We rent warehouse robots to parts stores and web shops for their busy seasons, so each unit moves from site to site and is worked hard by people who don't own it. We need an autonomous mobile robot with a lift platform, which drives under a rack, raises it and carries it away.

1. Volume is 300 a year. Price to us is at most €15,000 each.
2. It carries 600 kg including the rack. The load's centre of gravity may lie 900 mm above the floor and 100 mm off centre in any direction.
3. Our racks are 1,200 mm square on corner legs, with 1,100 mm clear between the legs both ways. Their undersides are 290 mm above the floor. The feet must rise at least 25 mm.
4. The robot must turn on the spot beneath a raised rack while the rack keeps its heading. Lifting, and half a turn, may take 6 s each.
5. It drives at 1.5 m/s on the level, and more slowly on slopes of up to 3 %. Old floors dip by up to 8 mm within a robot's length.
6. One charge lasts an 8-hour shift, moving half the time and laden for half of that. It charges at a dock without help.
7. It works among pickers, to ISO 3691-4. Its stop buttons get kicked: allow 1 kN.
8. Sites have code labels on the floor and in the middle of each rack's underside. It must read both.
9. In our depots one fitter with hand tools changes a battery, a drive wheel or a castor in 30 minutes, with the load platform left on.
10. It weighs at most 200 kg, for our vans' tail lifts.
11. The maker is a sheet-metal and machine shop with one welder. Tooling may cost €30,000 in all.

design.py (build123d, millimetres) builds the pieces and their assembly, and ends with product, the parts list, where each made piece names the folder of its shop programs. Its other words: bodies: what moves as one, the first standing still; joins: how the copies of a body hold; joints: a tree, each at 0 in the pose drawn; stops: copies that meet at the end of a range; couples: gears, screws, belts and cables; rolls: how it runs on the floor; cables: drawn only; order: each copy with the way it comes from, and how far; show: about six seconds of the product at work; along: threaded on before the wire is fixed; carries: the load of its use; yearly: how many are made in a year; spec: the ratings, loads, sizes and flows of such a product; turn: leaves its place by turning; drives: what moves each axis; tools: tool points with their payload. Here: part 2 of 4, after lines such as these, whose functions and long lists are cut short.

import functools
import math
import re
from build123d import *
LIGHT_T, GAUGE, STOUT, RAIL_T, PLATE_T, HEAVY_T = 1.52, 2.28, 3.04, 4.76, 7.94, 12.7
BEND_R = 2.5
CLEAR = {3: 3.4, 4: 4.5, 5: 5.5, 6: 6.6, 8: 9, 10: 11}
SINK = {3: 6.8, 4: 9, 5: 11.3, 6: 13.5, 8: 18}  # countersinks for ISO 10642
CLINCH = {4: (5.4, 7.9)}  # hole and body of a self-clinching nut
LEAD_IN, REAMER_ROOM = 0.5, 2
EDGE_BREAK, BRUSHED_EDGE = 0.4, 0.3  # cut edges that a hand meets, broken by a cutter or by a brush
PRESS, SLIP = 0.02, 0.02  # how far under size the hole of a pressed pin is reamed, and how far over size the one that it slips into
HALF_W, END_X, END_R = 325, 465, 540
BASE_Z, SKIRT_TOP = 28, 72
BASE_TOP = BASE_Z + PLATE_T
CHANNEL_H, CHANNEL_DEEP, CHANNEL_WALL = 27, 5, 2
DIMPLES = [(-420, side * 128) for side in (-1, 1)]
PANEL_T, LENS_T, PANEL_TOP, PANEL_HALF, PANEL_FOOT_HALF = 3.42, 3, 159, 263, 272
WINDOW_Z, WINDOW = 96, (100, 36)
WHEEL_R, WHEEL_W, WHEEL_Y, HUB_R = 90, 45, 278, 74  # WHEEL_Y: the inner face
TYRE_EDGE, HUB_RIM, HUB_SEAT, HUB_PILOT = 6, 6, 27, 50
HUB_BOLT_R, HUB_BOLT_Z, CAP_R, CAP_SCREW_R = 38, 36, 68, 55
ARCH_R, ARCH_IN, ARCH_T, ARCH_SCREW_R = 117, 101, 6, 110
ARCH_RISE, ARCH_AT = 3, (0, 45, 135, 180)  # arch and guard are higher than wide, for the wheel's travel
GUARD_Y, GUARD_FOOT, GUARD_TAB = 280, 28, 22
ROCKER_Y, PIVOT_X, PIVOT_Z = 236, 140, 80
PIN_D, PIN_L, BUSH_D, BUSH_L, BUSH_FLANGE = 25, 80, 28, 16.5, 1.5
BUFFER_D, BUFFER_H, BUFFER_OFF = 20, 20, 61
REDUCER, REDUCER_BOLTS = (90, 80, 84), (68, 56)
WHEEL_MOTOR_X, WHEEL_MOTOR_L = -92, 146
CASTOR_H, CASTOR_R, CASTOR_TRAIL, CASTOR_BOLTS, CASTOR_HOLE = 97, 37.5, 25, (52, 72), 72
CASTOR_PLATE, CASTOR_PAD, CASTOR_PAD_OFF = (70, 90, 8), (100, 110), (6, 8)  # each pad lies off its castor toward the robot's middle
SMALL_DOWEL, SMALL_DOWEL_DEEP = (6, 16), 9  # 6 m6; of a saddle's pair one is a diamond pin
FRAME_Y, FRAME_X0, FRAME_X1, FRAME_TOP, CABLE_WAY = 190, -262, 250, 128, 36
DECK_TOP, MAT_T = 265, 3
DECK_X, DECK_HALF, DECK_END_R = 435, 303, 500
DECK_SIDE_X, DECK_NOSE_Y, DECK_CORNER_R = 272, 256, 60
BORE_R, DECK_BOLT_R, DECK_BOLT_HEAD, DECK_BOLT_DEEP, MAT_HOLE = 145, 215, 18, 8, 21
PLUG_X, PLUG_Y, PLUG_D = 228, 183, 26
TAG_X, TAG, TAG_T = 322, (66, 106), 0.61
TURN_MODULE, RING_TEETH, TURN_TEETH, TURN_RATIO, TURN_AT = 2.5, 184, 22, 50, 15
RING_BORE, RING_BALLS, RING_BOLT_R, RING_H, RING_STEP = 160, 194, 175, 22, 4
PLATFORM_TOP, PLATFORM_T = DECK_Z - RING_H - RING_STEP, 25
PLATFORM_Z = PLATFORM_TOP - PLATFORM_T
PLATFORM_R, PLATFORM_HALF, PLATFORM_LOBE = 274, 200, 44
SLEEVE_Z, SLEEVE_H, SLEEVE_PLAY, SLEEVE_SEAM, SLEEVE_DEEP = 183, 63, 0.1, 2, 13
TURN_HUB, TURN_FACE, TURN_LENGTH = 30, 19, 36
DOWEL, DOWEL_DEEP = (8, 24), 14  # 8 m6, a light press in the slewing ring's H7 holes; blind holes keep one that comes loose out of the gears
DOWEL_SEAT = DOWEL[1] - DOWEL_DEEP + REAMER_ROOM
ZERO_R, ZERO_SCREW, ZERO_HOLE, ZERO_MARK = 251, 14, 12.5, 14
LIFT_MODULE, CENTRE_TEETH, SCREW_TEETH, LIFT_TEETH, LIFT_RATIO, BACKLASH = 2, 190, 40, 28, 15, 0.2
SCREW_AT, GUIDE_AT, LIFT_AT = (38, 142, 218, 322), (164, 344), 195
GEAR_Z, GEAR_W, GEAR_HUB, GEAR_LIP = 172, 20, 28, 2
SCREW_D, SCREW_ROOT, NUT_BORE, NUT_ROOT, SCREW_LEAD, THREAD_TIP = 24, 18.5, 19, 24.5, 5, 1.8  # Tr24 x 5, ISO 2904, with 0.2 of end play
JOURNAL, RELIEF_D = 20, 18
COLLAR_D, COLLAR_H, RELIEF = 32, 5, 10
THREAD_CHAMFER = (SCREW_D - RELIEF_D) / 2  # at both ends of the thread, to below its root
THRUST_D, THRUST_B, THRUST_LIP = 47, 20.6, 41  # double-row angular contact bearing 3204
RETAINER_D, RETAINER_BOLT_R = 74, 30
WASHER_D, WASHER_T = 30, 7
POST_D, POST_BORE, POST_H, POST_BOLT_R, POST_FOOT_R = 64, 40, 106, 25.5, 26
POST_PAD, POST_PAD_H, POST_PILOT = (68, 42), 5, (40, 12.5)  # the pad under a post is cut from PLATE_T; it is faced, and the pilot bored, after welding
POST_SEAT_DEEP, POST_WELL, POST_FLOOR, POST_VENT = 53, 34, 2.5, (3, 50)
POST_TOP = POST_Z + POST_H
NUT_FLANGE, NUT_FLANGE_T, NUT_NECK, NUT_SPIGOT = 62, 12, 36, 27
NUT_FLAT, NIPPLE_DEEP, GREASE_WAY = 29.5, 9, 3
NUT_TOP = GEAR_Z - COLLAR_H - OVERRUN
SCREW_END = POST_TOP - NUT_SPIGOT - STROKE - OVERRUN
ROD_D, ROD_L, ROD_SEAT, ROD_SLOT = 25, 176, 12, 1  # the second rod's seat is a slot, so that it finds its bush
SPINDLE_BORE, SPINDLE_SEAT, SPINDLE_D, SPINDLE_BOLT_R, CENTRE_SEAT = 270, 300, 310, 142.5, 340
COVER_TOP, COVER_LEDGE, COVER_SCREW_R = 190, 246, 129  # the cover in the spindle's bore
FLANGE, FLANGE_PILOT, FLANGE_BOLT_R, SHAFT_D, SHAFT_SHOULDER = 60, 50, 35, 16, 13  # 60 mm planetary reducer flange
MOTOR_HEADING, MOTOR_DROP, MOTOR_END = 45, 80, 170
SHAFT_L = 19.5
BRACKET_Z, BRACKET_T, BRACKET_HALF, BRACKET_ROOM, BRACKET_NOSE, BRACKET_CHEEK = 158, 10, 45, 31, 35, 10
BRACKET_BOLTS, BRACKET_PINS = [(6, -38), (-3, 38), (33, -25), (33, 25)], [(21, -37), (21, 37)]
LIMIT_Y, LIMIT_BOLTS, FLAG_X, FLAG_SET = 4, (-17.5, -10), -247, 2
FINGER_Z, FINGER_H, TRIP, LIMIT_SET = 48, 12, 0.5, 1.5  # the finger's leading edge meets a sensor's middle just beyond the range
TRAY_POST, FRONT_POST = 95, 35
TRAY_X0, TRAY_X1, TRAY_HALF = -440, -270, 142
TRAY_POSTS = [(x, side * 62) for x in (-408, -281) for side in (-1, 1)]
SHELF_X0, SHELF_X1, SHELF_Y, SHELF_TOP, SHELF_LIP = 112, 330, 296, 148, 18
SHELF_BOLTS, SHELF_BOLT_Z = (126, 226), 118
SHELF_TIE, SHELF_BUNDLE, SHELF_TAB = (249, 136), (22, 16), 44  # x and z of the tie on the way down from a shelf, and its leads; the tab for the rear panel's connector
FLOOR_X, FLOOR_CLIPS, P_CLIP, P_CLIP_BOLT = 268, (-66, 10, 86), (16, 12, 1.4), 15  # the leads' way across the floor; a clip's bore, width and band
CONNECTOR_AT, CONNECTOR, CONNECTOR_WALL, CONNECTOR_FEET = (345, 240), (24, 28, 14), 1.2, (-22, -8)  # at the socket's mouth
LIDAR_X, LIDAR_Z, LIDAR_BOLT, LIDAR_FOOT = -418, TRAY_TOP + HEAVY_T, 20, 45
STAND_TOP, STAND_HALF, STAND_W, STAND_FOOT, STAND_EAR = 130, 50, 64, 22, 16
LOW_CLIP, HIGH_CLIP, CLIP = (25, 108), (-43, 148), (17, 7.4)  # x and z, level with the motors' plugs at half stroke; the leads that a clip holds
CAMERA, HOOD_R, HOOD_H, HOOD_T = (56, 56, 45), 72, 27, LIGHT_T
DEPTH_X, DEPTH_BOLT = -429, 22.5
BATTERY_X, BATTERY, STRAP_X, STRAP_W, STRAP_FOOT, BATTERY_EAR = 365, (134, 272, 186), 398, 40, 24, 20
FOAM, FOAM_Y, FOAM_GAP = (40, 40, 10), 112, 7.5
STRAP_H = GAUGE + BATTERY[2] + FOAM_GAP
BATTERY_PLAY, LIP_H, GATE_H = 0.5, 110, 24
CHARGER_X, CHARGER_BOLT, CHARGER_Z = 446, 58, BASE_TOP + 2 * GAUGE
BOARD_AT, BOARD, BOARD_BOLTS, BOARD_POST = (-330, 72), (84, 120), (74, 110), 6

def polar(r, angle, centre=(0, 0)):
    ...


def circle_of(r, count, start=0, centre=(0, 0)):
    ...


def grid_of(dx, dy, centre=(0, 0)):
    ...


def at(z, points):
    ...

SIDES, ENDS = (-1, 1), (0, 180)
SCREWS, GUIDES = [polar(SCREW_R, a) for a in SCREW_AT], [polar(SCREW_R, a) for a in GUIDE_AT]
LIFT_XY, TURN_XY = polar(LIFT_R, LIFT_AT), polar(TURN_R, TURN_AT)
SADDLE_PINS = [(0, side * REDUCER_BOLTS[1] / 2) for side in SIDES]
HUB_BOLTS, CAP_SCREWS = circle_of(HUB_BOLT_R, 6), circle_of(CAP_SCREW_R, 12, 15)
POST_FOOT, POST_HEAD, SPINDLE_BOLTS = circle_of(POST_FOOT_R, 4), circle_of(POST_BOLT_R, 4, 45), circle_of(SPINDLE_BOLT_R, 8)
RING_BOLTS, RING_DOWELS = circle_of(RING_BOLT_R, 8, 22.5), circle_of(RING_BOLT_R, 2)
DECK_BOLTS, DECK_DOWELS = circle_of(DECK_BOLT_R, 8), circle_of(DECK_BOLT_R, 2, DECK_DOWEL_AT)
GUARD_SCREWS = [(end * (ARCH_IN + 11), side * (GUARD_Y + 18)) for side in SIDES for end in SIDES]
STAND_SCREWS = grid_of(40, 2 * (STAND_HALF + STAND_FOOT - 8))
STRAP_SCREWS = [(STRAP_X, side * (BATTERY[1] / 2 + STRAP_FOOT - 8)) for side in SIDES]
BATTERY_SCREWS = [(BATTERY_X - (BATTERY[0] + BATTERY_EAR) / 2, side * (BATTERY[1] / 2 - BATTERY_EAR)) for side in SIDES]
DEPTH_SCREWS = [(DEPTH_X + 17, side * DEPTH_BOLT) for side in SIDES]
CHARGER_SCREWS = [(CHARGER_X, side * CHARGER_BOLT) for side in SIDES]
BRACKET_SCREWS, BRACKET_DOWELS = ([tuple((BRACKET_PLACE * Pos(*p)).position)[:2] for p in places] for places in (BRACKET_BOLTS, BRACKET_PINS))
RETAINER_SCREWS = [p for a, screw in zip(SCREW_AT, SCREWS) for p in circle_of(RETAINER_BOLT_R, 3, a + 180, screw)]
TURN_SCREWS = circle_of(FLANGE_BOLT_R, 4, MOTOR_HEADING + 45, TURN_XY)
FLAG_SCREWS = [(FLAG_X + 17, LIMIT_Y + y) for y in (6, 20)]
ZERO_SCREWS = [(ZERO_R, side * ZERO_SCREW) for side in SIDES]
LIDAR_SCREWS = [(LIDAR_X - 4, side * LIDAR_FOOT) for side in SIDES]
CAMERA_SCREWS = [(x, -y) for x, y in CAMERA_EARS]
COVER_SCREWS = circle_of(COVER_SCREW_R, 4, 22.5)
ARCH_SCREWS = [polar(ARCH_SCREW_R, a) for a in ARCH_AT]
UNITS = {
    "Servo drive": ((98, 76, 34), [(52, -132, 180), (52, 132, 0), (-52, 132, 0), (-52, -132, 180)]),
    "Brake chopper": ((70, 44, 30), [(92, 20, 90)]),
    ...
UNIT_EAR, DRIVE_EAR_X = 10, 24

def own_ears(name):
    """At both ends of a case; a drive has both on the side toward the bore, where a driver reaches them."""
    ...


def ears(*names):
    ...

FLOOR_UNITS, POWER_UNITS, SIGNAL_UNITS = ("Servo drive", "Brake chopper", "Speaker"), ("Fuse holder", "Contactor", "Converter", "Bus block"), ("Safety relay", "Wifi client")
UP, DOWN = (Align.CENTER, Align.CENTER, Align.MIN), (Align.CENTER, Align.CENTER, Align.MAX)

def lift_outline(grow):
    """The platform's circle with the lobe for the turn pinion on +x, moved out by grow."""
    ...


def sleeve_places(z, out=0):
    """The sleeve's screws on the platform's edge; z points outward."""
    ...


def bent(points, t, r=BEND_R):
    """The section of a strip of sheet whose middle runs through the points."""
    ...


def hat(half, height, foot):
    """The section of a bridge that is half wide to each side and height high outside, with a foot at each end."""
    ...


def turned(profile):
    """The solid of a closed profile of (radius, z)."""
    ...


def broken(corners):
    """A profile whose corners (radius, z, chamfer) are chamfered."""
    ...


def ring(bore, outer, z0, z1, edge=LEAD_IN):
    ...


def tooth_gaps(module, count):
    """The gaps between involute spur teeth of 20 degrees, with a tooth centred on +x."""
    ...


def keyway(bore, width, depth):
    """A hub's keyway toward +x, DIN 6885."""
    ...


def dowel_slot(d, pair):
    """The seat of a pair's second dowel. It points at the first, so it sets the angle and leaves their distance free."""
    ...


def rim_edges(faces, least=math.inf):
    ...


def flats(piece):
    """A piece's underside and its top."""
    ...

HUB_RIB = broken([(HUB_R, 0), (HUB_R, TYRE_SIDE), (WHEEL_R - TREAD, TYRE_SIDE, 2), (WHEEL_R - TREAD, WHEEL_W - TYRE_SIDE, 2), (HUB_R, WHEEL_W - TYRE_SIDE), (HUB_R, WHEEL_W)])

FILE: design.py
def make_tyre():
    """Polyurethane (TPU) of 92 Shore A, moulded round the rib of the primed hub."""
    with BuildPart() as tyre:
        with BuildSketch(Plane.XZ) as section:
            Polygon((WHEEL_R, 0), (WHEEL_R, WHEEL_W), *HUB_RIB[::-1], align=None)
            fillet(section.vertices().group_by(Axis.X)[-1], TYRE_EDGE)
        revolve(axis=Axis.Z)
    return tyre.part


def make_wheel_cap():
    with BuildPart() as cap:
        Cylinder(CAP_R, STOUT, align=UP)
        with Locations(HUB_BOLTS):
            Hole(7)
        with Locations(at(STOUT, CAP_SCREWS)):
            CounterSinkHole(CLEAR[4] / 2, SINK[4] / 2, STOUT, 90)
    return cap.part


def make_wheel_arch():
    """The origin lies on the axle, in the arch's back."""
    with BuildPart() as arch:
        with BuildSketch():
            Circle(ARCH_R)
            SlotCenterPoint((0, ARCH_RISE / 2), (0, ARCH_RISE), 2 * ARCH_IN, mode=Mode.SUBTRACT)
            split(bisect_by=Plane.XZ.offset(WHEEL_R - BASE_Z), keep=Keep.BOTTOM)
        extrude(amount=ARCH_T)
        with Locations(at(ARCH_T, ARCH_SCREWS)):
            CounterSinkHole(CLEAR[4] / 2, SINK[4] / 2, ARCH_T, 90)
    return arch.part


def make_dust_guard():
    """Bridges the wheel; four tabs carry the arch on z = 0"""
    r, foot, edge = ARCH_IN + GAUGE / 2, BASE_TOP - WHEEL_R + GAUGE / 2, BEND_R + GAUGE
    corner, width = r * math.tan(math.radians(22.5)), HALF_W - ARCH_T - GUARD_Y
    side = [(ARCH_IN + GUARD_FOOT, foot), (r, foot), (r, corner), (corner - ARCH_RISE, r + ARCH_RISE)]
    hood = bent(side + [(-x, y) for x, y in side[::-1]], GAUGE)
    tab = bent([(r, -edge - 2), (r, -GAUGE / 2), (ARCH_R - 0.5, -GAUGE / 2)], GAUGE)
    with BuildPart() as guard:
        extrude(Pos(0, 0, -width) * hood, width - edge, dir=(0, 0, 1))
        for a in ARCH_AT:
            extrude(Rot(0, 0, a) * (Plane.XZ * tab), GUARD_TAB / 2, both=True)
        with Locations(ARCH_SCREWS):
            Hole(CLINCH[4][0] / 2, GAUGE)
        with Locations([Location((x, foot, y - HALF_W + ARCH_T), (90, 0, 0)) for x, y in GUARD_SCREWS[2:]]):
            Cylinder(CLEAR[5] / 2, 2 * GAUGE, mode=Mode.SUBTRACT)
    return guard.part


# ---- Lift

POST_FOOT_DEEP, POST_HEAD_DEEP, WELL_Z = 18, 14, POST_FLOOR - POST_PILOT[1]
POST_PROFILE = broken([(0, -POST_PILOT[1]), (POST_PILOT[0] / 2 - 0.015, -POST_PILOT[1], 1), (POST_PILOT[0] / 2 - 0.015, 0), (POST_D / 2, 0, LEAD_IN), (POST_D / 2, POST_H, LEAD_IN),
                       (POST_BORE / 2, POST_H, LEAD_IN), (POST_BORE / 2, POST_H - POST_SEAT_DEEP), (POST_WELL / 2, POST_H - POST_SEAT_DEEP), (POST_WELL / 2, WELL_Z), (0, WELL_Z)])
NUT_H = NUT_TOP - POST_TOP
NUT_PROFILE = broken([(NUT_BORE / 2, -NUT_SPIGOT, 3), (POST_BORE / 2 - 0.02, -NUT_SPIGOT, 1), (POST_BORE / 2 - 0.02, 0), (NUT_FLANGE / 2, 0, LEAD_IN), (NUT_FLANGE / 2, NUT_FLANGE_T, LEAD_IN),
                      (NUT_NECK / 2, NUT_FLANGE_T), (NUT_NECK / 2, NUT_H, LEAD_IN), (NUT_BORE / 2, NUT_H, 3)])
SCREW_TOP, SCREW_FOOT = PLATFORM_Z + THRUST_B - 0.5 - GEAR_Z, SCREW_END - GEAR_Z
GEAR_SEAT = PLATFORM_Z - GEAR_Z
SCREW_PROFILE = broken([(0, SCREW_FOOT), (SCREW_D / 2, SCREW_FOOT, THREAD_CHAMFER), (SCREW_D / 2, -COLLAR_H - RELIEF - THREAD_CHAMFER), (RELIEF_D / 2, -COLLAR_H - RELIEF),
                        (RELIEF_D / 2, -COLLAR_H), (COLLAR_D / 2, -COLLAR_H), (COLLAR_D / 2, 0, LEAD_IN), (JOURNAL / 2, 0), (JOURNAL / 2, SCREW_TOP, 1), (0, SCREW_TOP)])
END_HOLE = 20  # depth of the M8 holes in screws and rods
KEY_W, KEY_L, KEY_SUNK, KEY_Z = 6, 20, 3.5, 13  # parallel key, DIN 6885


def keyseat(longer):
    with BuildSketch(Plane.YZ.offset(JOURNAL / 2 - KEY_SUNK)) as seat:
        with Locations((0, KEY_Z)):
            SlotOverall(KEY_L + longer, KEY_W, rotation=90)
    return seat.sketch


NUT_PHASE = (GEAR_Z - POST_TOP + SCREW_LEAD / 2) % SCREW_LEAD


def thread_turns(root, crest, phase, z0, z1):
    """The groove of a right-hand trapezoidal thread, turn by turn from z0 to z1; its middle passes +x at z = phase."""
    deep = (crest - root) / 2 + math.copysign(0.2, crest - root)
    flare = THREAD_TIP / 2 + abs(deep) * math.tan(math.radians(15))
    with BuildPart() as turn:
        with BuildSketch(Plane.XZ):
            Polygon((root / 2, -THREAD_TIP / 2), (root / 2 + deep, -flare), (root / 2 + deep, flare), (root / 2, THREAD_TIP / 2), align=None)
        sweep(path=Edge.make_helix(SCREW_LEAD, SCREW_LEAD, root / 2), is_frenet=True)
    first, last = (math.floor((z - phase) / SCREW_LEAD) for z in (z0, z1))
    return [Pos(0, 0, phase + k * SCREW_LEAD) * turn.part for k in range(first, last + 1)]


def make_lift_post():
    """Stands on its pad, with a pilot in the base. Its closed foot keeps floor dust out and holds the spent grease; a vent lets it breathe."""
    blank = turned(POST_PROFILE)
    with BuildPart() as post:
        add(blank)
        with Locations(POST_FOOT):
            Cylinder(2.5, POST_FOOT_DEEP, align=UP, mode=Mode.SUBTRACT)
        with Locations(at(POST_H, POST_HEAD)):
            Cylinder(2.5, POST_HEAD_DEEP, align=DOWN, mode=Mode.SUBTRACT)
        with Locations(Location((0, 0, POST_VENT[1]), (0, 90, 0))):
            Cylinder(POST_VENT[0] / 2, POST_D, align=UP, mode=Mode.SUBTRACT)
    return post.part


NIPPLE_PLACE = Location((NUT_FLAT, 0, NUT_FLANGE_T / 2), (0, 90, 0))


def make_lift_nut():
    """A nipple on the flat feeds grease into the thread."""
    blank, groove = turned(NUT_PROFILE), thread_turns(NUT_ROOT, NUT_BORE, NUT_PHASE, -NUT_SPIGOT - 2, NUT_H + 2)
    with BuildPart() as nut:
        add(blank)
        for turn in groove:
            add(turn, mode=Mode.SUBTRACT)
        with Locations(POST_HEAD):
            Hole(CLEAR[5] / 2)
        with Locations(NIPPLE_PLACE):
            Box(2 * NUT_FLANGE_T, NUT_FLANGE, 5, align=UP, mode=Mode.SUBTRACT)
            Hole(3, NIPPLE_DEEP)
            Hole(GREASE_WAY / 2, NUT_FLAT)
    return nut.part


def make_lift_screw():
    """The gear seats on z = 0."""
    blank, seat = turned(SCREW_PROFILE), keyseat(0.2)
    groove = thread_turns(SCREW_ROOT, SCREW_D, 0, SCREW_FOOT - 2, -COLLAR_H - RELIEF + 2)
    with BuildPart() as screw:
        add(blank)
        for turn in groove:
            add(turn, mode=Mode.SUBTRACT)
        with Locations((0, 0, SCREW_FOOT), (0, 0, SCREW_TOP)):
            Cylinder(4, 2 * END_HOLE, mode=Mode.SUBTRACT)
        extrude(seat, KEY_W, mode=Mode.SUBTRACT)
    return screw.part


WASHER_PROFILE = broken([(CLEAR[8] / 2, 0), (WASHER_D / 2, 0, 0.3), (WASHER_D / 2, WASHER_T, LEAD_IN), (CLEAR[8] / 2, WASHER_T, (SINK[8] - CLEAR[8]) / 2)])


def make_end_washer():
    """Clamps gear and bearing at a screw's top, and is the upper hard stop at its foot."""
    return turned(WASHER_PROFILE)


def gear_blank(module, count, bore, z0, z1):
    return [(bore / 2, z0, LEAD_IN), (module * (count + 2) / 2, z0, LEAD_IN), (module * (count + 2) / 2, z1, LEAD_IN)]


SCREW_GEAR_PROFILE = broken([*gear_blank(LIFT_MODULE, SCREW_TEETH, JOURNAL, 0, GEAR_W), (GEAR_HUB / 2, GEAR_W), (GEAR_HUB / 2, GEAR_SEAT, 0.3), (JOURNAL / 2, GEAR_SEAT, LEAD_IN)])
LIFT_PINION_PROFILE = broken([*gear_blank(LIFT_MODULE, LIFT_TEETH, SHAFT_D, 0, GEAR_W), (SHAFT_D / 2, GEAR_W, 0.3)])
CENTRE_BORE = CENTRE_SEAT - 0.04  # N7, as tight as the thin ring bears; the gear hangs on it by its lip
CENTRE_GEAR_PROFILE = broken([*gear_blank(LIFT_MODULE, CENTRE_TEETH, CENTRE_BORE, 0, GEAR_W + GEAR_LIP), (CENTRE_SEAT / 2 - 4, GEAR_W + GEAR_LIP), (CENTRE_SEAT / 2 - 4, GEAR_W), (CENTRE_BORE / 2, GEAR_W)])
TURN_PINION_PROFILE = broken([(SHAFT_D / 2, 0, LEAD_IN), (TURN_HUB / 2, 0, LEAD_IN), (TURN_HUB / 2, TURN_LENGTH - TURN_FACE), *gear_blank(TURN_MODULE, TURN_TEETH, 0, TURN_LENGTH - TURN_FACE, TURN_LENGTH)[1:],
                              (11, TURN_LENGTH, LEAD_IN), (11, GEAR_W), (SHAFT_D / 2, GEAR_W)])


def gear(profile, module, count, key=None):
    blank, gaps, way = turned(profile), tooth_gaps(module, count), key and keyway(*key)
    with BuildPart() as wheel:
        add(blank)
        add([Solid.extrude(Pos(0, 0, -1) * gap, (0, 0, 50)) for gap in gaps], mode=Mode.SUBTRACT)
        if key:
            extrude(way, 50, both=True, mode=Mode.SUBTRACT)
    return wheel.part


SCREW_KEYWAY, PINION_KEYWAY = (JOURNAL, KEY_W, 2.8), (SHAFT_D, 5, 2.3)


def make_screw_gear():
    return gear(SCREW_GEAR_PROFILE, LIFT_MODULE, SCREW_TEETH, SCREW_KEYWAY)


def make_lift_pinion():
    return gear(LIFT_PINION_PROFILE, LIFT_MODULE, LIFT_TEETH, PINION_KEYWAY)


def make_centre_gear():
    return gear(CENTRE_GEAR_PROFILE, LIFT_MODULE, CENTRE_TEETH)


def make_turn_pinion():
    return gear(TURN_PINION_PROFILE, TURN_MODULE, TURN_TEETH, PINION_KEYWAY)


SPINDLE_PILOT = (276, 3)  # enters the platform's bore
LEDGE_Z, LEDGE_DEEP = COVER_TOP - GAUGE - GEAR_Z, 12
SPINDLE_PROFILE = broken([(COVER_LEDGE / 2, 0.1, LEAD_IN), (SPINDLE_SEAT / 2, 0.1, 1), (SPINDLE_SEAT / 2, GEAR_W), (SPINDLE_D / 2, GEAR_W), (SPINDLE_D / 2, GEAR_SEAT, LEAD_IN),
                          (SPINDLE_PILOT[0] / 2 - 0.06, GEAR_SEAT), (SPINDLE_PILOT[0] / 2 - 0.06, GEAR_SEAT + SPINDLE_PILOT[1], LEAD_IN), (SPINDLE_BORE / 2, GEAR_SEAT + SPINDLE_PILOT[1], LEAD_IN),
                          (SPINDLE_BORE / 2, LEDGE_Z), (COVER_LEDGE / 2, LEDGE_Z, LEAD_IN)])


def make_hollow_spindle():
    blank = turned(SPINDLE_PROFILE)
    with BuildPart() as spindle:
        add(blank)
        with Locations(SPINDLE_BOLTS):
            Hole(CLEAR[5] / 2)
        with Locations(at(LEDGE_Z, COVER_SCREWS)):
            Cylinder(2, LEDGE_DEEP, align=DOWN, mode=Mode.SUBTRACT)
    return spindle.part


def make_bore_cover():
    """Shuts the bore against hands and dirt, and carries the upward camera. It is the hatch to the drives and the grease nipples."""
    with BuildPart() as cover:
        with BuildSketch():
            Circle(SPINDLE_BORE / 2 - 0.4)
            Circle(HOOD_HOLE / 2, mode=Mode.SUBTRACT)
            with Locations(COVER_SCREWS + HOOD_SCREWS):
                Circle(CLEAR[4] / 2, mode=Mode.SUBTRACT)
        extrude(amount=GAUGE)
    return cover.part


def make_clamp_ring():
    with BuildPart() as clamp:
        with BuildSketch():
            Circle(SPINDLE_D / 2)
            Circle(SPINDLE_BORE / 2, mode=Mode.SUBTRACT)
            with Locations(SPINDLE_BOLTS):
                Circle(CLEAR[5] / 2, mode=Mode.SUBTRACT)
        extrude(amount=STOUT)
    return clamp.part


def make_bearing_retainer():
    with BuildPart() as retainer:
        Cylinder(RETAINER_D / 2, STOUT, align=UP)
        Hole(THRUST_LIP / 2)
        with Locations(at(STOUT, circle_of(RETAINER_BOLT_R, 3))):
            CounterSinkHole(CLEAR[4] / 2, SINK[4] / 2, STOUT, 90)
    return retainer.part


ROD_PROFILE = broken([(0, -ROD_L), (ROD_D / 2, -ROD_L, 1), (ROD_D / 2, 0, 1), (0, 0)])


def make_guide_rod():
    blank = turned(ROD_PROFILE)
    with BuildPart() as rod:
        add(blank)
        Cylinder(4, END_HOLE, align=DOWN, mode=Mode.SUBTRACT)
    return rod.part


PLATFORM_BOLTS = [(8, 15, 8.5, GUIDES), (6, 11, 12, BRACKET_SCREWS), (5, 10, 13, TURN_SCREWS)]  # screw, and diameter and depth of its counterbore
PLATFORM_THREADS = [(5, 16, SPINDLE_BOLTS + FLAG_SCREWS), (4, 14, RETAINER_SCREWS)]  # blind, from below


def platform_plan():
    outline = Rot(0, 0, TURN_AT) * lift_outline(0)
    with BuildSketch() as plan:
        add(outline)
        Rectangle(3 * PLATFORM_R, 2 * PLATFORM_HALF, mode=Mode.INTERSECT)
        fillet([v for v in plan.vertices() if abs(v.Y) > PLATFORM_HALF - 0.1], 20)
    return plan.sketch


def rod_slot():
    with BuildSketch() as slot:
        with Locations(GUIDES[1]):
            SlotCenterToCenter(ROD_SLOT, ROD_D, rotation=GUIDE_AT[1])
    return slot.sketch


def make_lift_platform():
    """Its underside lies at z = 0."""
    plan, slot = platform_plan(), rod_slot()
    ring_slot, bracket_slot = dowel_slot(DOWEL[0], RING_DOWELS), dowel_slot(SMALL_DOWEL[0], BRACKET_DOWELS)
    with BuildPart() as platform:
        extrude(plan, PLATFORM_T, dir=(0, 0, 1))
        Hole(SPINDLE_PILOT[0] / 2)
        underside, top = flats(platform)
        chamfer(rim_edges([underside]) + rim_edges([top], SPINDLE_PILOT[0]), EDGE_BREAK)
        with Locations(TURN_XY):
            Hole(FLANGE_PILOT / 2)
        with Locations(SCREWS):
            Hole(THRUST_LIP / 2)
            Cylinder(THRUST_D / 2, THRUST_B, align=UP, mode=Mode.SUBTRACT)
        with Locations(GUIDES[0]):
            Cylinder(ROD_D / 2, ROD_SEAT, align=UP, mode=Mode.SUBTRACT)
        extrude(slot, ROD_SEAT, dir=(0, 0, 1), mode=Mode.SUBTRACT)
        chamfer([e for wire in platform.faces().sort_by(Axis.Z)[0].inner_wires() if wire.bounding_box().size.X > ROD_D - 1 for e in wire.edges()], LEAD_IN)
        for m, sunk, depth, places in PLATFORM_BOLTS:
            with Locations(at(PLATFORM_T, places)):
                CounterBoreHole(CLEAR[m] / 2, sunk / 2, depth, PLATFORM_T)
        for d, places in ((8, RING_BOLTS), (ZERO_HOLE, [(ZERO_R, 0)])):
            with Locations(places):
                Hole(d / 2)
        for m, depth, places in PLATFORM_THREADS:
            with Locations(places):
                Cylinder(m / 2, depth, align=UP, mode=Mode.SUBTRACT)
        with Locations((*RING_DOWELS[0], PLATFORM_T)):
            Cylinder((DOWEL[0] + SLIP) / 2, DOWEL_SEAT, align=DOWN, mode=Mode.SUBTRACT)
        extrude(Pos(0, 0, PLATFORM_T) * ring_slot, DOWEL_SEAT, dir=(0, 0, -1), mode=Mode.SUBTRACT)
        with Locations(BRACKET_DOWELS[0]):
            Cylinder((SMALL_DOWEL[0] + SLIP) / 2, SMALL_DOWEL_DEEP, align=UP, mode=Mode.SUBTRACT)
        extrude(bracket_slot, SMALL_DOWEL_DEEP, dir=(0, 0, 1), mode=Mode.SUBTRACT)
        with Locations(at(PLATFORM_T, ZERO_SCREWS)):
            Cylinder(2.5, PLATFORM_THREADS[0][1], align=DOWN, mode=Mode.SUBTRACT)
        with Locations(sleeve_places(PLATFORM_T / 2)):
            Cylinder(2, 2 * SLEEVE_DEEP, mode=Mode.SUBTRACT)
    return platform.part


def make_lift_sleeve():
    """Rises with the platform and keeps fingers from the gears; its lower edge never leaves the hatch"""
    outer, inner = (Rot(0, 0, TURN_AT) * lift_outline(SLEEVE_PLAY + t) for t in (LIGHT_T, 0))
    with BuildPart() as sleeve:
        with BuildSketch(Plane.XY.offset(SLEEVE_Z)):
            add(outer)
            add(inner, mode=Mode.SUBTRACT)
            with Locations(polar(PLATFORM_R, TURN_AT + 180)):
                Rectangle(10, SLEEVE_SEAM, TURN_AT, mode=Mode.SUBTRACT)
        extrude(amount=SLEEVE_H, dir=(0, 0, 1))
        with Locations(sleeve_places(PLATFORM_Z + PLATFORM_T / 2)):
            Cylinder(CLEAR[5] / 2, 10, mode=Mode.SUBTRACT)
    return sleeve.part


BRACKET_H, BRACKET_DEEP = PLATFORM_Z - BRACKET_Z, 18
BRACKET_FLANGE = circle_of(FLANGE_BOLT_R, 4, MOTOR_HEADING + 45 - LIFT_AT)


def bracket_plan():
    with BuildSketch() as plan:
        with Locations((-BRACKET_NOSE - 7, 0)):
            Rectangle(BRACKET_NOSE + 7 + BRACKET_HALF, 2 * BRACKET_HALF, align=(Align.MIN, Align.CENTER))
        chamfer(plan.vertices(), 14)
    return plan.sketch


def make_motor_bracket():
    """Hangs the lift reducer under the platform, on two pins that set the pinion's centre distance; x points away from the robot's middle."""
    plan = bracket_plan()
    with BuildPart() as bracket:
        extrude(plan, BRACKET_H, dir=(0, 0, 1))
        with BuildSketch(Plane.XY.offset(BRACKET_T)):
            Circle(BRACKET_ROOM + 1)
            with Locations((-BRACKET_CHEEK, 0)):
                Rectangle(100, 100, align=(Align.MAX, Align.CENTER))
            with Locations(BRACKET_FLANGE):
                Circle(6.5)
        extrude(amount=BRACKET_H, mode=Mode.SUBTRACT)
        Hole(FLANGE_PILOT / 2)
        with Locations(at(BRACKET_T, BRACKET_FLANGE)):
            CounterSinkHole(CLEAR[5] / 2, SINK[5] / 2, BRACKET_T, 90)
        with Locations(at(BRACKET_H, BRACKET_BOLTS)):
            Cylinder(3, BRACKET_DEEP, align=DOWN, mode=Mode.SUBTRACT)
        with Locations(at(BRACKET_H, BRACKET_PINS)):
            Cylinder((SMALL_DOWEL[0] - PRESS) / 2, SMALL_DOWEL_DEEP, align=DOWN, mode=Mode.SUBTRACT)
    return bracket.part


def make_limit_flag():
    """Hangs under the platform, its face on x = 0; its finger passes the two limit sensors."""
    drop = PLATFORM_Z - FINGER_Z
    section = bent([(GAUGE / 2, -drop), (GAUGE / 2, -GAUGE / 2), (26, -GAUGE / 2)], GAUGE)
    with BuildPart() as flag:
        extrude(Plane.XZ * section, 30, both=True)
        with BuildSketch(Plane.YZ):
            Polygon((-2, 0), (-2, -20), (10, -40), (10, FINGER_H - drop), (-6, FINGER_H - drop), (-6, -drop), (28, -drop), (28, 0), align=None)
        extrude(amount=30, mode=Mode.INTERSECT)
        with BuildSketch():  # slots set the gap to the sensors
            with Locations([(x - FLAG_X, y - LIMIT_Y) for x, y in FLAG_SCREWS]):
                SlotCenterToCenter(2 * FLAG_SET, CLEAR[5])
        extrude(amount=-GAUGE, mode=Mode.SUBTRACT)
    return flag.part


def make_zero_plate():
    with BuildPart() as plate:
        with BuildSketch():
            RectangleRounded(18, 2 * ZERO_SCREW + 16, 4)
            Circle(4, mode=Mode.SUBTRACT)  # M8 x 1
            with GridLocations(0, 2 * ZERO_SCREW, 1, 2):
                Circle(CLEAR[5] / 2, mode=Mode.SUBTRACT)
        extrude(amount=STOUT)
    return plate.part


# ---- Deck

PLUGS = grid_of(2 * PLUG_X, 2 * PLUG_Y)


def deck_plan():
    nose_x = DECK_X - DECK_END_R + math.sqrt(DECK_END_R**2 - DECK_NOSE_Y**2)
    with BuildSketch() as plan:
        with BuildLine():
            for end in SIDES:
                ThreePointArc((end * nose_x, -end * DECK_NOSE_Y), (end * DECK_X, 0), (end * nose_x, end * DECK_NOSE_Y))
                Polyline([(end * x, end * y) for x, y in ((nose_x, DECK_NOSE_Y), (DECK_SIDE_X, DECK_HALF), (-DECK_SIDE_X, DECK_HALF), (-nose_x, DECK_NOSE_Y))])
        make_face()
        fillet(plan.vertices(), DECK_CORNER_R)
        Circle(BORE_R, mode=Mode.SUBTRACT)
    return plan.sketch


def make_deck_plate():
    plan, slot = deck_plan(), dowel_slot(DOWEL[0], DECK_DOWELS)
    with BuildPart() as deck:
        extrude(plan, HEAVY_T, dir=(0, 0, 1))
        chamfer(rim_edges(flats(deck), 2 * BORE_R), EDGE_BREAK)
        with Locations(at(HEAVY_T, DECK_BOLTS)):
            CounterBoreHole(CLEAR[10] / 2, DECK_BOLT_HEAD / 2, DECK_BOLT_DEEP, HEAVY_T)
        with Locations(PLUGS):  # M12 for lifting eyes
            Hole(6)
        with Locations(DECK_DOWELS[0]):  # a hole and a slot for the slewing ring's dowels
            Hole((DOWEL[0] + SLIP) / 2)
        extrude(slot, HEAVY_T, dir=(0, 0, 1), mode=Mode.SUBTRACT)
        with Locations((ZERO_R, 0)):  # the zero sensor finds this hole
            Hole(ZERO_MARK / 2)
    return deck.part


def make_deck_mat():
    plan = deck_plan()
    with BuildPart() as mat:
        with BuildSketch():
            add(plan)
            with Locations(DECK_BOLTS):
                Circle(MAT_HOLE / 2, mode=Mode.SUBTRACT)
            with Locations(PLUGS):
                Circle(PLUG_D / 2 + 0.25, mode=Mode.SUBTRACT)
            with Locations((TAG_X, 0)):
                RectangleRounded(*TAG, 2, mode=Mode.SUBTRACT)
        extrude(amount=MAT_T, dir=(0, 0, 1))
    return mat.part


def make_name_plate():
    with BuildPart() as tag:
        with BuildSketch():
            RectangleRounded(TAG[0] - 2, TAG[1] - 2, 2)
        extrude(amount=TAG_T)
    return tag.part


# ---- Trays and brackets


TRAY_THREADS = {5: DIMPLES, 4: ears("Computer") + LIDAR_SCREWS, 3: grid_of(*BOARD_BOLTS, BOARD_AT)}


def make_front_tray():
    with BuildPart() as tray:
        with BuildSketch() as plan:
            with Locations((TRAY_X0, 0)):
                Rectangle(TRAY_X1 - TRAY_X0, 2 * TRAY_HALF, align=(Align.MIN, Align.CENTER))
            fillet(plan.vertices(), 12)
            Circle(PLATFORM_R + 4, mode=Mode.SUBTRACT)  # it lifts out past the sleeve
            for d, places in {CLEAR[6]: TRAY_POSTS, **TRAY_THREADS}.items():
                with Locations(places):
                    Circle(d / 2, mode=Mode.SUBTRACT)
        extrude(amount=RAIL_T)
    return tray.part


def shelf(side, units):
    """Bolts to the inside of a rail and reaches out over the rocker. Its top lies at z = 0."""
    y = FRAME_Y - RAIL_T - GAUGE / 2
    section = bent([(side * y, SHELF_BOLT_Z - 10 - SHELF_TOP), (side * y, -GAUGE / 2), (side * SHELF_Y, -GAUGE / 2)], GAUGE)
    with BuildPart() as tray:
        extrude(Plane.YZ.offset(SHELF_X0) * section, SHELF_X1 - SHELF_X0, dir=(1, 0, 0))
        with Locations((FRAME_X1, 0, -SHELF_LIP)):  # only a lip runs on over the castor pad
            Box(200, 2 * FRAME_Y, 100, align=(Align.MIN, Align.CENTER, Align.MAX), mode=Mode.SUBTRACT)
        with BuildSketch():
            with Locations((CONNECTOR_AT[0] - 5, side * (CONNECTOR_AT[1] - 10))):
                RectangleRounded(CONNECTOR[0] + 14, SHELF_TAB, 3)
            with Locations([(CONNECTOR_AT[0], side * (CONNECTOR_AT[1] + foot)) for foot in CONNECTOR_FEET]):
                Circle(CLEAR[4] / 2, mode=Mode.SUBTRACT)
        extrude(amount=-GAUGE)
        with Locations(ears(*units)):
            Hole(CLINCH[4][0] / 2, GAUGE)
        with Locations(Location((SHELF_TIE[0], side * y, SHELF_TIE[1] - SHELF_TOP), (90, 0, 0))):
            Cylinder(CLEAR[4] / 2, 2 * GAUGE, mode=Mode.SUBTRACT)
        with Locations([Location((x, side * y, SHELF_BOLT_Z - SHELF_TOP), (90, 0, 0)) for x in SHELF_BOLTS]):
            Cylinder(CLEAR[5] / 2, 2 * GAUGE, mode=Mode.SUBTRACT)
    return tray.part


def make_power_shelf():
    return shelf(1, POWER_UNITS)


def make_signal_shelf():
    return shelf(-1, SIGNAL_UNITS)


def bridge(half, height, foot, width, feet, top=()):
    """A bent bridge across y, with holes (diameter, places) in its feet and its top."""
    section = hat(half, height, foot)
    with BuildPart() as part:
        extrude(Plane.YZ * section, width / 2, both=True)
        for d, places in (feet, *top):
            with Locations(places):
                Hole(d / 2)
    return part.part


LIDAR_BOLTS, LIDAR_FEET = [(0, side * LIDAR_BOLT) for side in SIDES], [(x - LIDAR_X, y) for x, y in LIDAR_SCREWS]


def make_lidar_bracket():
    """A solid foot, so that a knock doesn't tilt the scan; it comes out with the lidar."""
    with BuildPart() as foot:
        with BuildSketch():
            RectangleRounded(44, 2 * LIDAR_FOOT + 14, 5)
            with Locations(LIDAR_FEET):
                Circle(CLEAR[4] / 2, mode=Mode.SUBTRACT)
        extrude(amount=HEAVY_T)
        with Locations([Location((x, y, 0), (180, 0, 0)) for x, y in LIDAR_BOLTS]):
            CounterSinkHole(CLEAR[4] / 2, SINK[4] / 2, HEAVY_T, 90)
    return foot.part


CLIPS = [Pos(x, side * STAND_HALF, z) * Rot(-side * 90, 0, 0) for side, (x, z) in ((-1, HIGH_CLIP), (1, HIGH_CLIP), (1, LOW_CLIP))]


def make_camera_stand():
    """Carries the downward camera. Its legs and their two ears take the clips of the platform's leads."""
    height, edge, (x, z) = STAND_TOP - BASE_TOP, -STAND_W / 2, HIGH_CLIP
    blank = bridge(STAND_HALF, height, STAND_FOOT, STAND_W, (CLEAR[5], STAND_SCREWS), [(CLINCH[4][0], CAMERA_SCREWS)])
    near, far, top = x + STAND_EAR / 2, x - STAND_EAR / 2, z + STAND_EAR / 2 - BASE_TOP
    with BuildPart() as stand:
        add(blank)
        with BuildSketch(*[Plane.XZ.offset(side * (STAND_HALF - GAUGE / 2)) for side in SIDES]) as ear:
            Polygon((edge, height - 50), (edge, height - 14), (near, height - 14), (near, top), (far, top), (far, height - 30), align=None)
            fillet(ear.vertices().group_by(Axis.Y)[-1], 4)
        extrude(amount=GAUGE / 2, both=True)
        with Locations([Pos(0, 0, -BASE_TOP) * clip for clip in CLIPS]):
            Cylinder(CLEAR[4] / 2, 3 * GAUGE, mode=Mode.SUBTRACT)
    return stand.part

def make_battery_strap():
    """Ties the tray's cheeks together, and holds the battery down by two foam pads."""
    with BuildPart() as strap:
        with BuildSketch():
            RectangleRounded(STRAP_W, BATTERY[1] + 2 * STRAP_FOOT, 4)
            with Locations([(0, y) for _, y in STRAP_SCREWS]):
                Circle(CLEAR[5] / 2, mode=Mode.SUBTRACT)
        extrude(amount=STOUT)
    return strap.part


def make_battery_tray():
    """The battery slides in from the rear between two cheeks, up to the lip. The tongue lies under the gate."""
    x, y, top = (BATTERY[0] + GAUGE) / 2 + BATTERY_PLAY, (BATTERY[1] + GAUGE) / 2 + BATTERY_PLAY, STRAP_H - GAUGE / 2
    cheek = [(y, GAUGE / 2), (y, top), (BATTERY[1] / 2 + STRAP_FOOT, top)]
    lip, cheeks = bent([(-x, LIP_H), (-x, GAUGE / 2), (0, GAUGE / 2)], GAUGE), bent([(-y, z) for y, z in cheek[::-1]] + cheek, GAUGE)
    own = lambda places: [(x - BATTERY_X, y) for x, y in places]
    with BuildPart() as tray:
        extrude(Plane.XZ * lip, 45, both=True)
        extrude(Plane.YZ.offset(STRAP_X - BATTERY_X) * cheeks, STRAP_W / 2, both=True)
        with BuildSketch():
            Rectangle(BATTERY[0] - 10, BATTERY[1] - BATTERY_EAR)
            Rectangle(CHARGER_X + 7 - BATTERY_X, 2 * CHARGER_BOLT + 16, align=(Align.MIN, Align.CENTER))
            with Locations(own(BATTERY_SCREWS)), Locations((BATTERY_EAR / 2, 0)):
                RectangleRounded(2 * BATTERY_EAR, BATTERY_EAR, 4)
        extrude(amount=GAUGE)
        for d, places in ((CLEAR[6], BATTERY_SCREWS), (CLEAR[5], CHARGER_SCREWS), (CLINCH[4][0], STRAP_SCREWS)):
            with Locations(own(places)):
                Hole(d / 2)
    return tray.part


def make_battery_gate():
    """Shuts the battery in from behind; its foot lies under the charging block, on the same two screws."""
    x = BATTERY_X + (BATTERY[0] + GAUGE) / 2 + BATTERY_PLAY - CHARGER_X
    section = bent([(x, GATE_H), (x, GAUGE / 2), (7, GAUGE / 2)], GAUGE)
    with BuildPart() as gate:
        extrude(Plane.XZ * section, CHARGER_BOLT + 8, both=True)
        with GridLocations(0, 2 * CHARGER_BOLT, 1, 2):
            Hole(CLEAR[5] / 2)
    return gate.part


def make_depth_bracket():
    """The depth camera lies against x = 0."""
    section = bent([(GAUGE / 2, WINDOW_Z - BASE_TOP + 12), (GAUGE / 2, GAUGE / 2), (26, GAUGE / 2)], GAUGE)
    with BuildPart() as bracket:
        extrude(Plane.XZ * section, DEPTH_BOLT + 10, both=True)
        with Locations([(x - DEPTH_X, y) for x, y in DEPTH_SCREWS]):
            Hole(CLEAR[5] / 2)
        with Locations([Location((0, side * DEPTH_BOLT, WINDOW_Z - BASE_TOP), (0, 90, 0)) for side in SIDES]):
            Hole(CLEAR[3] / 2, GAUGE)
    return bracket.part


HOOD_SCREWS, HOOD_HOLE, HOOD_FLOOR, HOOD_BEND = [(side * 22, 0) for side in SIDES], 32, 58, 4


def hood_line():
    """The inside of the hood, from its middle out to its rim."""
    with BuildLine() as line:
        FilletPolyline((HOOD_HOLE / 2, HOOD_T), (HOOD_FLOOR, HOOD_T), (HOOD_R - HOOD_T, HOOD_H), radius=HOOD_BEND)
    return line.wire()


def make_camera_hood():
    """The dish round the upward camera, seen in the deck's bore."""
    line = hood_line()
    with BuildPart() as hood:
        with BuildSketch(Plane.XZ):
            with BuildLine():
                add(line)
                offset(amount=HOOD_T, side=Side.RIGHT)
            make_face()
        revolve(axis=Axis.Z)
        with Locations(HOOD_SCREWS):
            Hole(CLEAR[4] / 2)
    return hood.part


def make_io_board():
    with BuildPart() as board:
        with BuildSketch():
            RectangleRounded(*BOARD, 3)
            with Locations(grid_of(*BOARD_BOLTS)):
                Circle(1.6, mode=Mode.SUBTRACT)
        extrude(amount=1.6)
    return board.part


# ---- Standard parts

CAP_HEAD = {3: (5.5, 2.5), 4: (7, 3), 5: (8.5, 4), 6: (10, 5), 8: (13, 6), 10: (16, 8)}  # head and key; the head is as high as the thread is wide
BUTTON_HEAD = {3: (5.7, 1.65, 2), 4: (7.6, 2.2, 2.5), 5: (9.5, 2.75, 3), 6: (10.5, 3.3, 4), 8: (14, 4.4, 5)}
SUNK_KEY = {3: 2, 4: 2.5, 5: 3, 6: 4, 8: 5}


@functools.cache
def make_screw(name):
    """ISO 4762, 7380, 10642 or 4026, by its name. It bears on z = 0 and points down."""
    kind, size = name.split()
    m, length = map(int, size[1:].split("x"))
    r, tip = m / 2, [(0, -length), (m / 2 - 0.4, -length), (m / 2, 0.4 - length)]
    if kind == "ISO4762":
        (d, key), top = CAP_HEAD[m], m
        head = [(r, 0), (d / 2, 0), (d / 2, 0.9 * m), (d / 2 - 0.1 * m, m), (0, m)]
    elif kind == "ISO7380":
        d, top, key = BUTTON_HEAD[m]
        head = [(r, 0), (d / 2, 0), (d / 2, 0.15 * top), (0.4 * d, 0.65 * top), (0.25 * d, top), (0, top)]
    elif kind == "ISO10642":
        key, top = SUNK_KEY[m], 0
        head = [(r, -0.62 * m), (1.12 * m, 0), (0, 0)]
    else:
        key, top, head = r, 0, [(r, 0), (0, 0)]
    blank = turned(tip + head)
    with BuildPart() as screw:
        add(blank)
        with BuildSketch(Plane.XY.offset(top)):
            RegularPolygon(key / 2, 6, major_radius=False)
        extrude(amount=-0.4 * m, mode=Mode.SUBTRACT)
    return screw.part


def make_bumper_nut():
    with BuildPart() as nut:
        with BuildSketch():
            RegularPolygon(3.5, 6, major_radius=False)
            Circle(2, mode=Mode.SUBTRACT)
        extrude(amount=3.2)
        Cone(3.3, 2.8, 5, align=UP)
        Hole(2)
    return nut.part


def make_clinch_nut(m):
    shank, body = CLINCH[m]
    return turned([(m / 2, -0.9), (shank / 2, -0.9), (shank / 2, 0), (body / 2, 0), (body / 2, 2), (m / 2, 2)])


def make_foam_pad():
    """Drawn squeezed, half a millimetre into the battery"""
    with BuildPart() as foam:
        Box(*FOAM[:2], FOAM_GAP + 0.5, align=DOWN)
    return foam.part


def arrowhead(wall):
    """A split foot that snaps into a hole of 4.5 in a wall below z = 0."""
    blank = turned([(0, -wall - 4), (1.6, -wall - 4), (2.6, -wall - 0.5), (2.6, -wall - 0.05), (2.2, -wall - 0.05), (2.2, 0), (0, 0)])
    with BuildPart() as foot:
        add(blank)
        Box(2.4, 6, 10, align=DOWN, mode=Mode.SUBTRACT)
    return foot.part


def make_cable_clip(wall, bundle):
    """A tie drawn shut round a bundle of leads, on an arrowhead."""
    foot = arrowhead(wall)
    with BuildPart() as clip:
        add(foot)
        Box(8, 10, 1, align=UP)
        with BuildSketch(Plane.YZ):
            with Locations((0, 1 + bundle[1] / 2)):
                RectangleRounded(bundle[0] + 2, bundle[1] + 2, 3)
                RectangleRounded(*bundle, 2, mode=Mode.SUBTRACT)
        extrude(amount=2.4, both=True)
    return clip.part


def make_floor_clip():
    """A P-clip, drawn closed; the leads run along y."""
    bore, width, band = P_CLIP
    with BuildPart() as clip:
        with BuildSketch(Plane.XZ):
            Rectangle(P_CLIP_BOLT + width / 2, 2 * band, align=(Align.MIN, Align.MIN))
            with Locations((0, bore / 2 + band)):
                Circle(bore / 2 + band)
                Circle(bore / 2, mode=Mode.SUBTRACT)
        extrude(amount=width / 2, both=True)
        with Locations((P_CLIP_BOLT, 0)):
            Hole(CLEAR[5] / 2)
    return clip.part


def make_grease_nipple():
    """DIN 71412 A, M6."""
    body = turned([(0, -5.5), (2.4, -5.5), (3, -4.9), (3, 3), (2.45, 4.4), (2.45, 5.8), (3.25, 6.8), (3.25, 7.9), (1.6, 10.5), (1, 10.5), (1, 10), (0, 10)])
    with BuildPart() as nipple:
        add(body)
        with BuildSketch():
            RegularPolygon(3.5, 6, major_radius=False, rotation=30)
        extrude(amount=3)
        with Locations((0, 0, 9.6)):
            Sphere(0.9)  # the ball that closes it
        with Locations((0, 0, 3)):
            Cylinder(1.25, 8.5, align=DOWN, mode=Mode.SUBTRACT)
    return nipple.part


STANDOFFS = {"Tray post": (6, TRAY_POST, 10, 10), "Front shell post": (5, FRONT_POST, 8, 8), "Board post": (3, BOARD_POST, 5.5, 6)}  # thread, length, flats, stud


def make_standoff(name):
    m, length, flats, stud = STANDOFFS[name]
    with BuildPart() as post:
        with BuildSketch():
            RegularPolygon(flats / 2, 6, major_radius=False)
        extrude(amount=length)
        Cylinder(m / 2, stud, align=DOWN)
        with Locations((0, 0, length)):
            Cylinder(m / 2, min(2 * m, length - 1), align=DOWN, mode=Mode.SUBTRACT)
    return post.part


def make_dowel(d, length):
    return turned(broken([(0, 0), (d / 2, 0, d / 10), (d / 2, length, d / 10), (0, length)]))


def make_diamond_pin(d, length, shank):
    """Above its round shank it bears only toward +y and -y, so the pitch to its dowel may be a little off along x."""
    blank = make_dowel(d, length)
    with BuildPart() as pin:
        add(blank)
        with BuildSketch(Plane.XY.offset(shank)):
            Circle(d)
            Polygon((-0.4 * d, 0), (0, -0.65 * d), (0.4 * d, 0), (0, 0.65 * d), align=None, mode=Mode.SUBTRACT)
        extrude(amount=length, mode=Mode.SUBTRACT)
    return pin.part


def make_pinion_washer():
    return turned(ring(6.4, 18, 0, 1.6, 0.1))


def make_key():
    outline = keyseat(0)
    with BuildPart() as key:
        extrude(outline, KEY_W)
    return key.part


def make_pivot_bush():
    return turned([(PIN_D / 2, BUSH_FLANGE), (17.5, BUSH_FLANGE), (17.5, 0), (BUSH_D / 2, 0), (BUSH_D / 2, BUSH_FLANGE - BUSH_L), (PIN_D / 2, BUSH_FLANGE - BUSH_L)])


def make_buffer():
    return turned(broken([(0, -8), (3, -8, 0.4), (3, 0), (BUFFER_D / 2, 0), (BUFFER_D / 2, BUFFER_H, 1), (0, BUFFER_H)]))


BUMPER_STACK = PANEL_T + STOUT + CHANNEL_WALL


def make_grommet(hole, t, wall):
    """Rubber t thick: its flange lies toward +z, and its barb springs out behind the wall."""
    face, r, barb = wall / 2, hole / 2, round(t / 4.4, 1)
    return turned(broken([(r - t, -face - t, t / 6), (r - t / 6, -face - t), (r + barb, -face - t / 6), (r + barb, -face), (r, -face), (r, face), (r + t, face), (r + t, face + t, t / 3), (r - t, face + t, t / 3)]))


def make_deck_plug():
    return turned(broken([(0, -10), (6, -10, 0.8), (6, 0), (PLUG_D / 2, 0), (PLUG_D / 2, MAT_T - 0.3, 0.6), (0, MAT_T - 0.3)]))


def race(seat, middle, z0, z1, sunk=0.0):
    """One ring of a bearing, from its seat's radius to the balls' circle."""
    way, z, ball = math.copysign(1, middle - seat), (z0 + z1) / 2 + sunk, 3
    r = middle - way * 0.03
    return broken([(seat, z0, 0.6), (r - way * 1.5, z0), (r, z - ball), (r + ball, z), (r, z + ball), (r - way * 1.5, z1), (seat, z1, 0.6)])


def make_screw_bearing_inner():
    return turned(race(JOURNAL / 2, 16.7, 0, THRUST_B))


def make_screw_bearing_outer():
    return turned(race(THRUST_D / 2, 16.7, 0, THRUST_B))


def make_centre_bearing_inner():
    return turned(race(SPINDLE_SEAT / 2, 160, 0, GEAR_W))


def make_centre_bearing_outer():
    return turned(race(CENTRE_SEAT / 2, 160, 0, GEAR_W))


def make_slewing_ring_inner():
    blank = turned(race(RING_BORE, RING_BALLS, 0, RING_H, RING_STEP / 2))
    with BuildPart() as inner:
        add(blank)
        with Locations(at(RING_H, RING_BOLTS)):
            CounterBoreHole(CLEAR[8] / 2, 7, 9, RING_H)
        with Locations(RING_DOWELS):
            Cylinder(DOWEL[0] / 2, DOWEL_DEEP, align=UP, mode=Mode.SUBTRACT)
    return inner.part


def make_slewing_ring_outer():
    blank, gaps = turned(race(TURN_MODULE * (RING_TEETH + 2) / 2, RING_BALLS, 0, RING_H, -RING_STEP / 2)), tooth_gaps(TURN_MODULE, RING_TEETH)
    with BuildPart() as outer:
        add(blank)
        with Locations(DECK_BOLTS):
            Hole(5)
        with Locations(at(RING_H, DECK_DOWELS)):
            Cylinder(DOWEL[0] / 2, DOWEL_DEEP, align=DOWN, mode=Mode.SUBTRACT)
        add([Solid.extrude(Pos(0, 0, -1) * gap, (0, 0, RING_H + 2)) for gap in gaps], mode=Mode.SUBTRACT)
    return outer.part


def make_guide_bush():
    """Flanged linear ball bush LMF25, 25 x 40 x 59; its flange lies below z = 0."""
    with BuildPart() as bush:
        Cylinder(POST_BORE / 2, 51, align=UP)
        chamfer(bush.edges().group_by(Axis.Z)[-1], 0.8)
        Cylinder(31, 8, align=DOWN)
        with Locations(Plane.XY.offset(-8).rotated((180, 0, 0))), PolarLocations(POST_BOLT_R, 4, 45):
            CounterBoreHole(2.75, 4.5, 5.1, 8)
        with Locations((0, 0, -8), (0, 0, 49.8)):  # end seals
            Cylinder(17, 1.2, align=UP, mode=Mode.SUBTRACT)
        Hole(ROD_D / 2 + 0.02)
    return bush.part


# ---- Castors; the plate's top lies at z = 0 and the wheels trail toward +x

CASTOR_AXLE = (CASTOR_TRAIL, 0, CASTOR_R - CASTOR_H)


def make_castor_plate():
    with BuildPart() as plate:
        with BuildSketch():
            RectangleRounded(*CASTOR_PLATE[:2], 7)
            with Locations(grid_of(*CASTOR_BOLTS)):
                Circle(CLEAR[8] / 2, mode=Mode.SUBTRACT)
        extrude(amount=-CASTOR_PLATE[2])
        Cylinder(30, 14.95, align=DOWN)
        Cylinder(8, 19, align=DOWN)
    return plate.part


def make_castor_fork():
    with BuildPart() as fork:
        with Locations((0, 0, -15)):
            Cylinder(32, 5, align=DOWN)
            Cylinder(8.03, 4.1, align=DOWN, mode=Mode.SUBTRACT)
        with BuildSketch(Plane.XZ):
            Polygon((-24, -20), (30, -20), (CASTOR_TRAIL + 14, CASTOR_AXLE[2]), (CASTOR_TRAIL - 10, CASTOR_AXLE[2] - 10), align=None)
            with Locations(CASTOR_AXLE[::2]):
                Circle(15)
                Circle(6.03, mode=Mode.SUBTRACT)
        extrude(amount=5.9, both=True)
    return fork.part


def make_castor_wheels():
    wheel = [(6, 6), (CASTOR_R, 6, 2), (CASTOR_R, 28, 3), (26, 28), (24, 24), (9, 24), (9, 28), (0, 28)]
    return turned(broken([(r, -z, *edge) for r, z, *edge in wheel[::-1]] + wheel))


# ---- Gearmotors

REDUCER_NECK = 57
WHEEL_FACE = WHEEL_Y + HUB_SEAT - ROCKER_Y
WHEEL_SOCKETS = [(-WHEEL_MOTOR_L + 32, side * 13, 48) for side in SIDES]  # power with brake, and encoder; both face the axle


def make_wheel_reducer():
    """The axle is y, and the motor goes on toward -x. Top and bottom are tapped and reamed alike, for a left or right hand."""
    with BuildPart() as case:
        Box(*REDUCER)
        chamfer(case.edges().filter_by(Axis.Y), 3)
        with BuildSketch(Plane.XZ):
            Circle(41)
        extrude(amount=-REDUCER_NECK)
        with BuildSketch(Plane.XZ.offset(-30)):
            Circle(27.53)
        extrude(amount=-30, mode=Mode.SUBTRACT)
        with BuildSketch(Plane.YZ):
            Circle(37)
        extrude(amount=WHEEL_MOTOR_X)
        with BuildSketch(Plane.YZ.offset(WHEEL_MOTOR_X)):
            RectangleRounded(80, 80, 8)
        extrude(amount=12)
        with Locations([p for side in SIDES for p in at(side * REDUCER[2] / 2, grid_of(*REDUCER_BOLTS))]):
            Cylinder(4, 32, mode=Mode.SUBTRACT)
        with Locations([p for side in SIDES for p in at(side * REDUCER[2] / 2, SADDLE_PINS)]):
            Cylinder(SMALL_DOWEL[0] / 2 + 0.01, 2 * SMALL_DOWEL_DEEP, mode=Mode.SUBTRACT)
    return case.part


def make_wheel_flange():
    """The hub seats on z = 0."""
    neck = REDUCER_NECK + 0.1 - WHEEL_FACE
    blank = turned(broken([(0, neck - 29), (27.5, neck - 29), (27.5, neck), (48, neck), (48, 0, LEAD_IN), (HUB_PILOT / 2 - 0.015, 0), (HUB_PILOT / 2 - 0.015, 6, LEAD_IN), (0, 6)]))
    with BuildPart() as flange:
        add(blank)
        with Locations(HUB_BOLTS):
            Hole(4)
    return flange.part


def motor(size, length):
    """A servo motor from its flange at x = 0 toward -x: stator, then brake and encoder cover."""
    with BuildPart() as case:
        with BuildSketch(Plane.YZ):
            RectangleRounded(size, size, size / 10)
        extrude(amount=-10)
        with BuildSketch(Plane.YZ) as stator:
            Rectangle(size, size)
            chamfer(stator.vertices(), size / 6)
        extrude(amount=22 - length)
        with BuildSketch(Plane.YZ):
            Circle(size / 2 - 2)
        extrude(amount=-length)
    return case.part


def make_wheel_motor():
    case = motor(80, WHEEL_MOTOR_L)
    with BuildPart() as unit:
        add(case)
        with Locations([(x, y, 38) for x, y, _ in WHEEL_SOCKETS]):
            Box(22, 16, 18, align=(Align.MAX, Align.CENTER, Align.MIN))
    return unit.part


SMALL_MOTOR_X = 42
SMALL_SOCKETS = [(SMALL_MOTOR_X - MOTOR_END - 8, side * 13, 0) for side in SIDES]  # on the motor's end


def make_small_reducer():
    """Right-angle planetary reducer; its flange seats on z = 0, and the motor goes on toward +x."""
    with BuildPart() as case:
        with BuildSketch():
            RectangleRounded(FLANGE, FLANGE, 4)
            with Locations(circle_of(FLANGE_BOLT_R, 4, 45)):
                Circle(2.5, mode=Mode.SUBTRACT)
        extrude(amount=-12)
        Cylinder(FLANGE_PILOT / 2 - 0.015, 3, align=UP)
        Cylinder(FLANGE / 2 - 1, MOTOR_DROP, align=DOWN)
        with Locations((0, 0, -MOTOR_DROP)):
            Box(FLANGE, FLANGE, FLANGE)
        with BuildSketch(Plane.YZ):
            with Locations((0, -MOTOR_DROP)):
                RectangleRounded(FLANGE - 1, FLANGE - 1, 6)
        extrude(amount=SMALL_MOTOR_X)
        Cylinder(10.03, 50, mode=Mode.SUBTRACT)
    return case.part


def make_small_shaft():
    top = SHAFT_SHOULDER + SHAFT_L
    blank = turned(broken([(0, -24.9), (10, -24.9), (10, SHAFT_SHOULDER), (SHAFT_D / 2 - 0.005, SHAFT_SHOULDER), (SHAFT_D / 2 - 0.005, top, LEAD_IN), (3, top), (3, top - 15), (0, top - 15)]))
    with BuildPart() as shaft:
        add(blank)
        with BuildSketch(Plane.YZ.offset(5)):
            with Locations((0, SHAFT_SHOULDER + SHAFT_L / 2)):
                SlotOverall(16, 4.98, rotation=90)
        extrude(amount=5)
    return shaft.part


def make_small_motor():
    case = motor(FLANGE, MOTOR_END - SMALL_MOTOR_X)
    with BuildPart() as unit:
        add(case)
        with Locations(SMALL_SOCKETS):
            Box(10, 16, 16, align=(Align.MIN, Align.CENTER, Align.CENTER))
    return unit.part


# ---- Electrics

SOCKET_H = 6
BUS_FUSES = {"left wheel": 30, "lift": 15, "right wheel": 30, "turn": 15, "chopper": 20}  # amperes
SOCKETS = {  # keyed sockets and terminals: x and y on a unit's top, or x, side and z on a long side
    "Servo drive": {"power": (-34, -22), "encoder": (0, -22), "motor": (34, -22), "bus in": (-34, 18), "safety": (0, 18), "bus out": (34, 18)},
    "Brake chopper": {"bus": (20, 0), "thermal": (-20, 0)},
    "Fuse holder": {"in": (16, 0), "out": (-16, 0), "logic": (0, 0)},
    "Contactor": {"in": (-16, 0), "out": (16, 0), "coil": (0, 12)},
    "Bus block": {name: ((k - 1.5) * 20, y) for y, names in ((12, ("3", "2", "1", "4")), (-12, ("chopper", "minus", "logic", "plus"))) for k, name in enumerate(names)},
    "Converter": {"plus": (26, -10), "minus": (26, 14), "out": (6, -10), "safety": (6, 14)},
    "Safety relay": {name: ((k - 2) * 16, y) for y, names in (
        (24, ("board", "front stop", "lidar", "release", "front edge")),
        (0, ("drive 1", "drive 2", "drive 3", "drive 4", "chopper")),
        (-24, ("reset", "rear stop", "rear edge", "coil", "supply"))) for k, name in enumerate(names)},
    "Wifi client": {"lan": (18, 0)},
    "Speaker": {"in": (0, 18)},
    "Computer": {"lidar": (-20, 1, 23), "depth": (-48, 1, 12), "board": (-4, 1, 12), "wifi": (-50, -1, 12), "up": (-36, -1, 23), "down": (46, -1, 12)},
}


def socket(name, key):
    """Where a plug's lead leaves its socket, and the way it points, in the unit's own coordinates."""
    (_, width, height), _ = UNITS[name]
    x, y, *z = SOCKETS[name][key]
    return ((x, y * (width / 2 + SOCKET_H), *z), (0, y, 0)) if z else ((x, y, height + SOCKET_H), (0, 0, 1))


def make_unit(name):
    """A bought unit with its ears and sockets"""
    (length, width, height), _ = UNITS[name]
    with BuildPart() as unit:
        with BuildSketch():
            RectangleRounded(length, width, 3)
        extrude(amount=height)
        with BuildSketch():
            with Locations(own_ears(name)):
                RectangleRounded(UNIT_EAR + 1, UNIT_EAR + 1, 2)
                Circle(CLEAR[4] / 2, mode=Mode.SUBTRACT)
        extrude(amount=3)
        for point, way in (socket(name, key) for key in SOCKETS[name]):
            with Locations(Plane(point, (1, 0, 0), way)):
                Box(11, 11, SOCKET_H, align=DOWN)
        if name == "Bus block":
            with Locations((0, 0, height)), GridLocations(15, 0, len(BUS_FUSES), 1):
                Box(13, 6, 4, align=UP)
    return unit.part


LATCH_Y, LATCH = -6, (6, 2, 0.5)
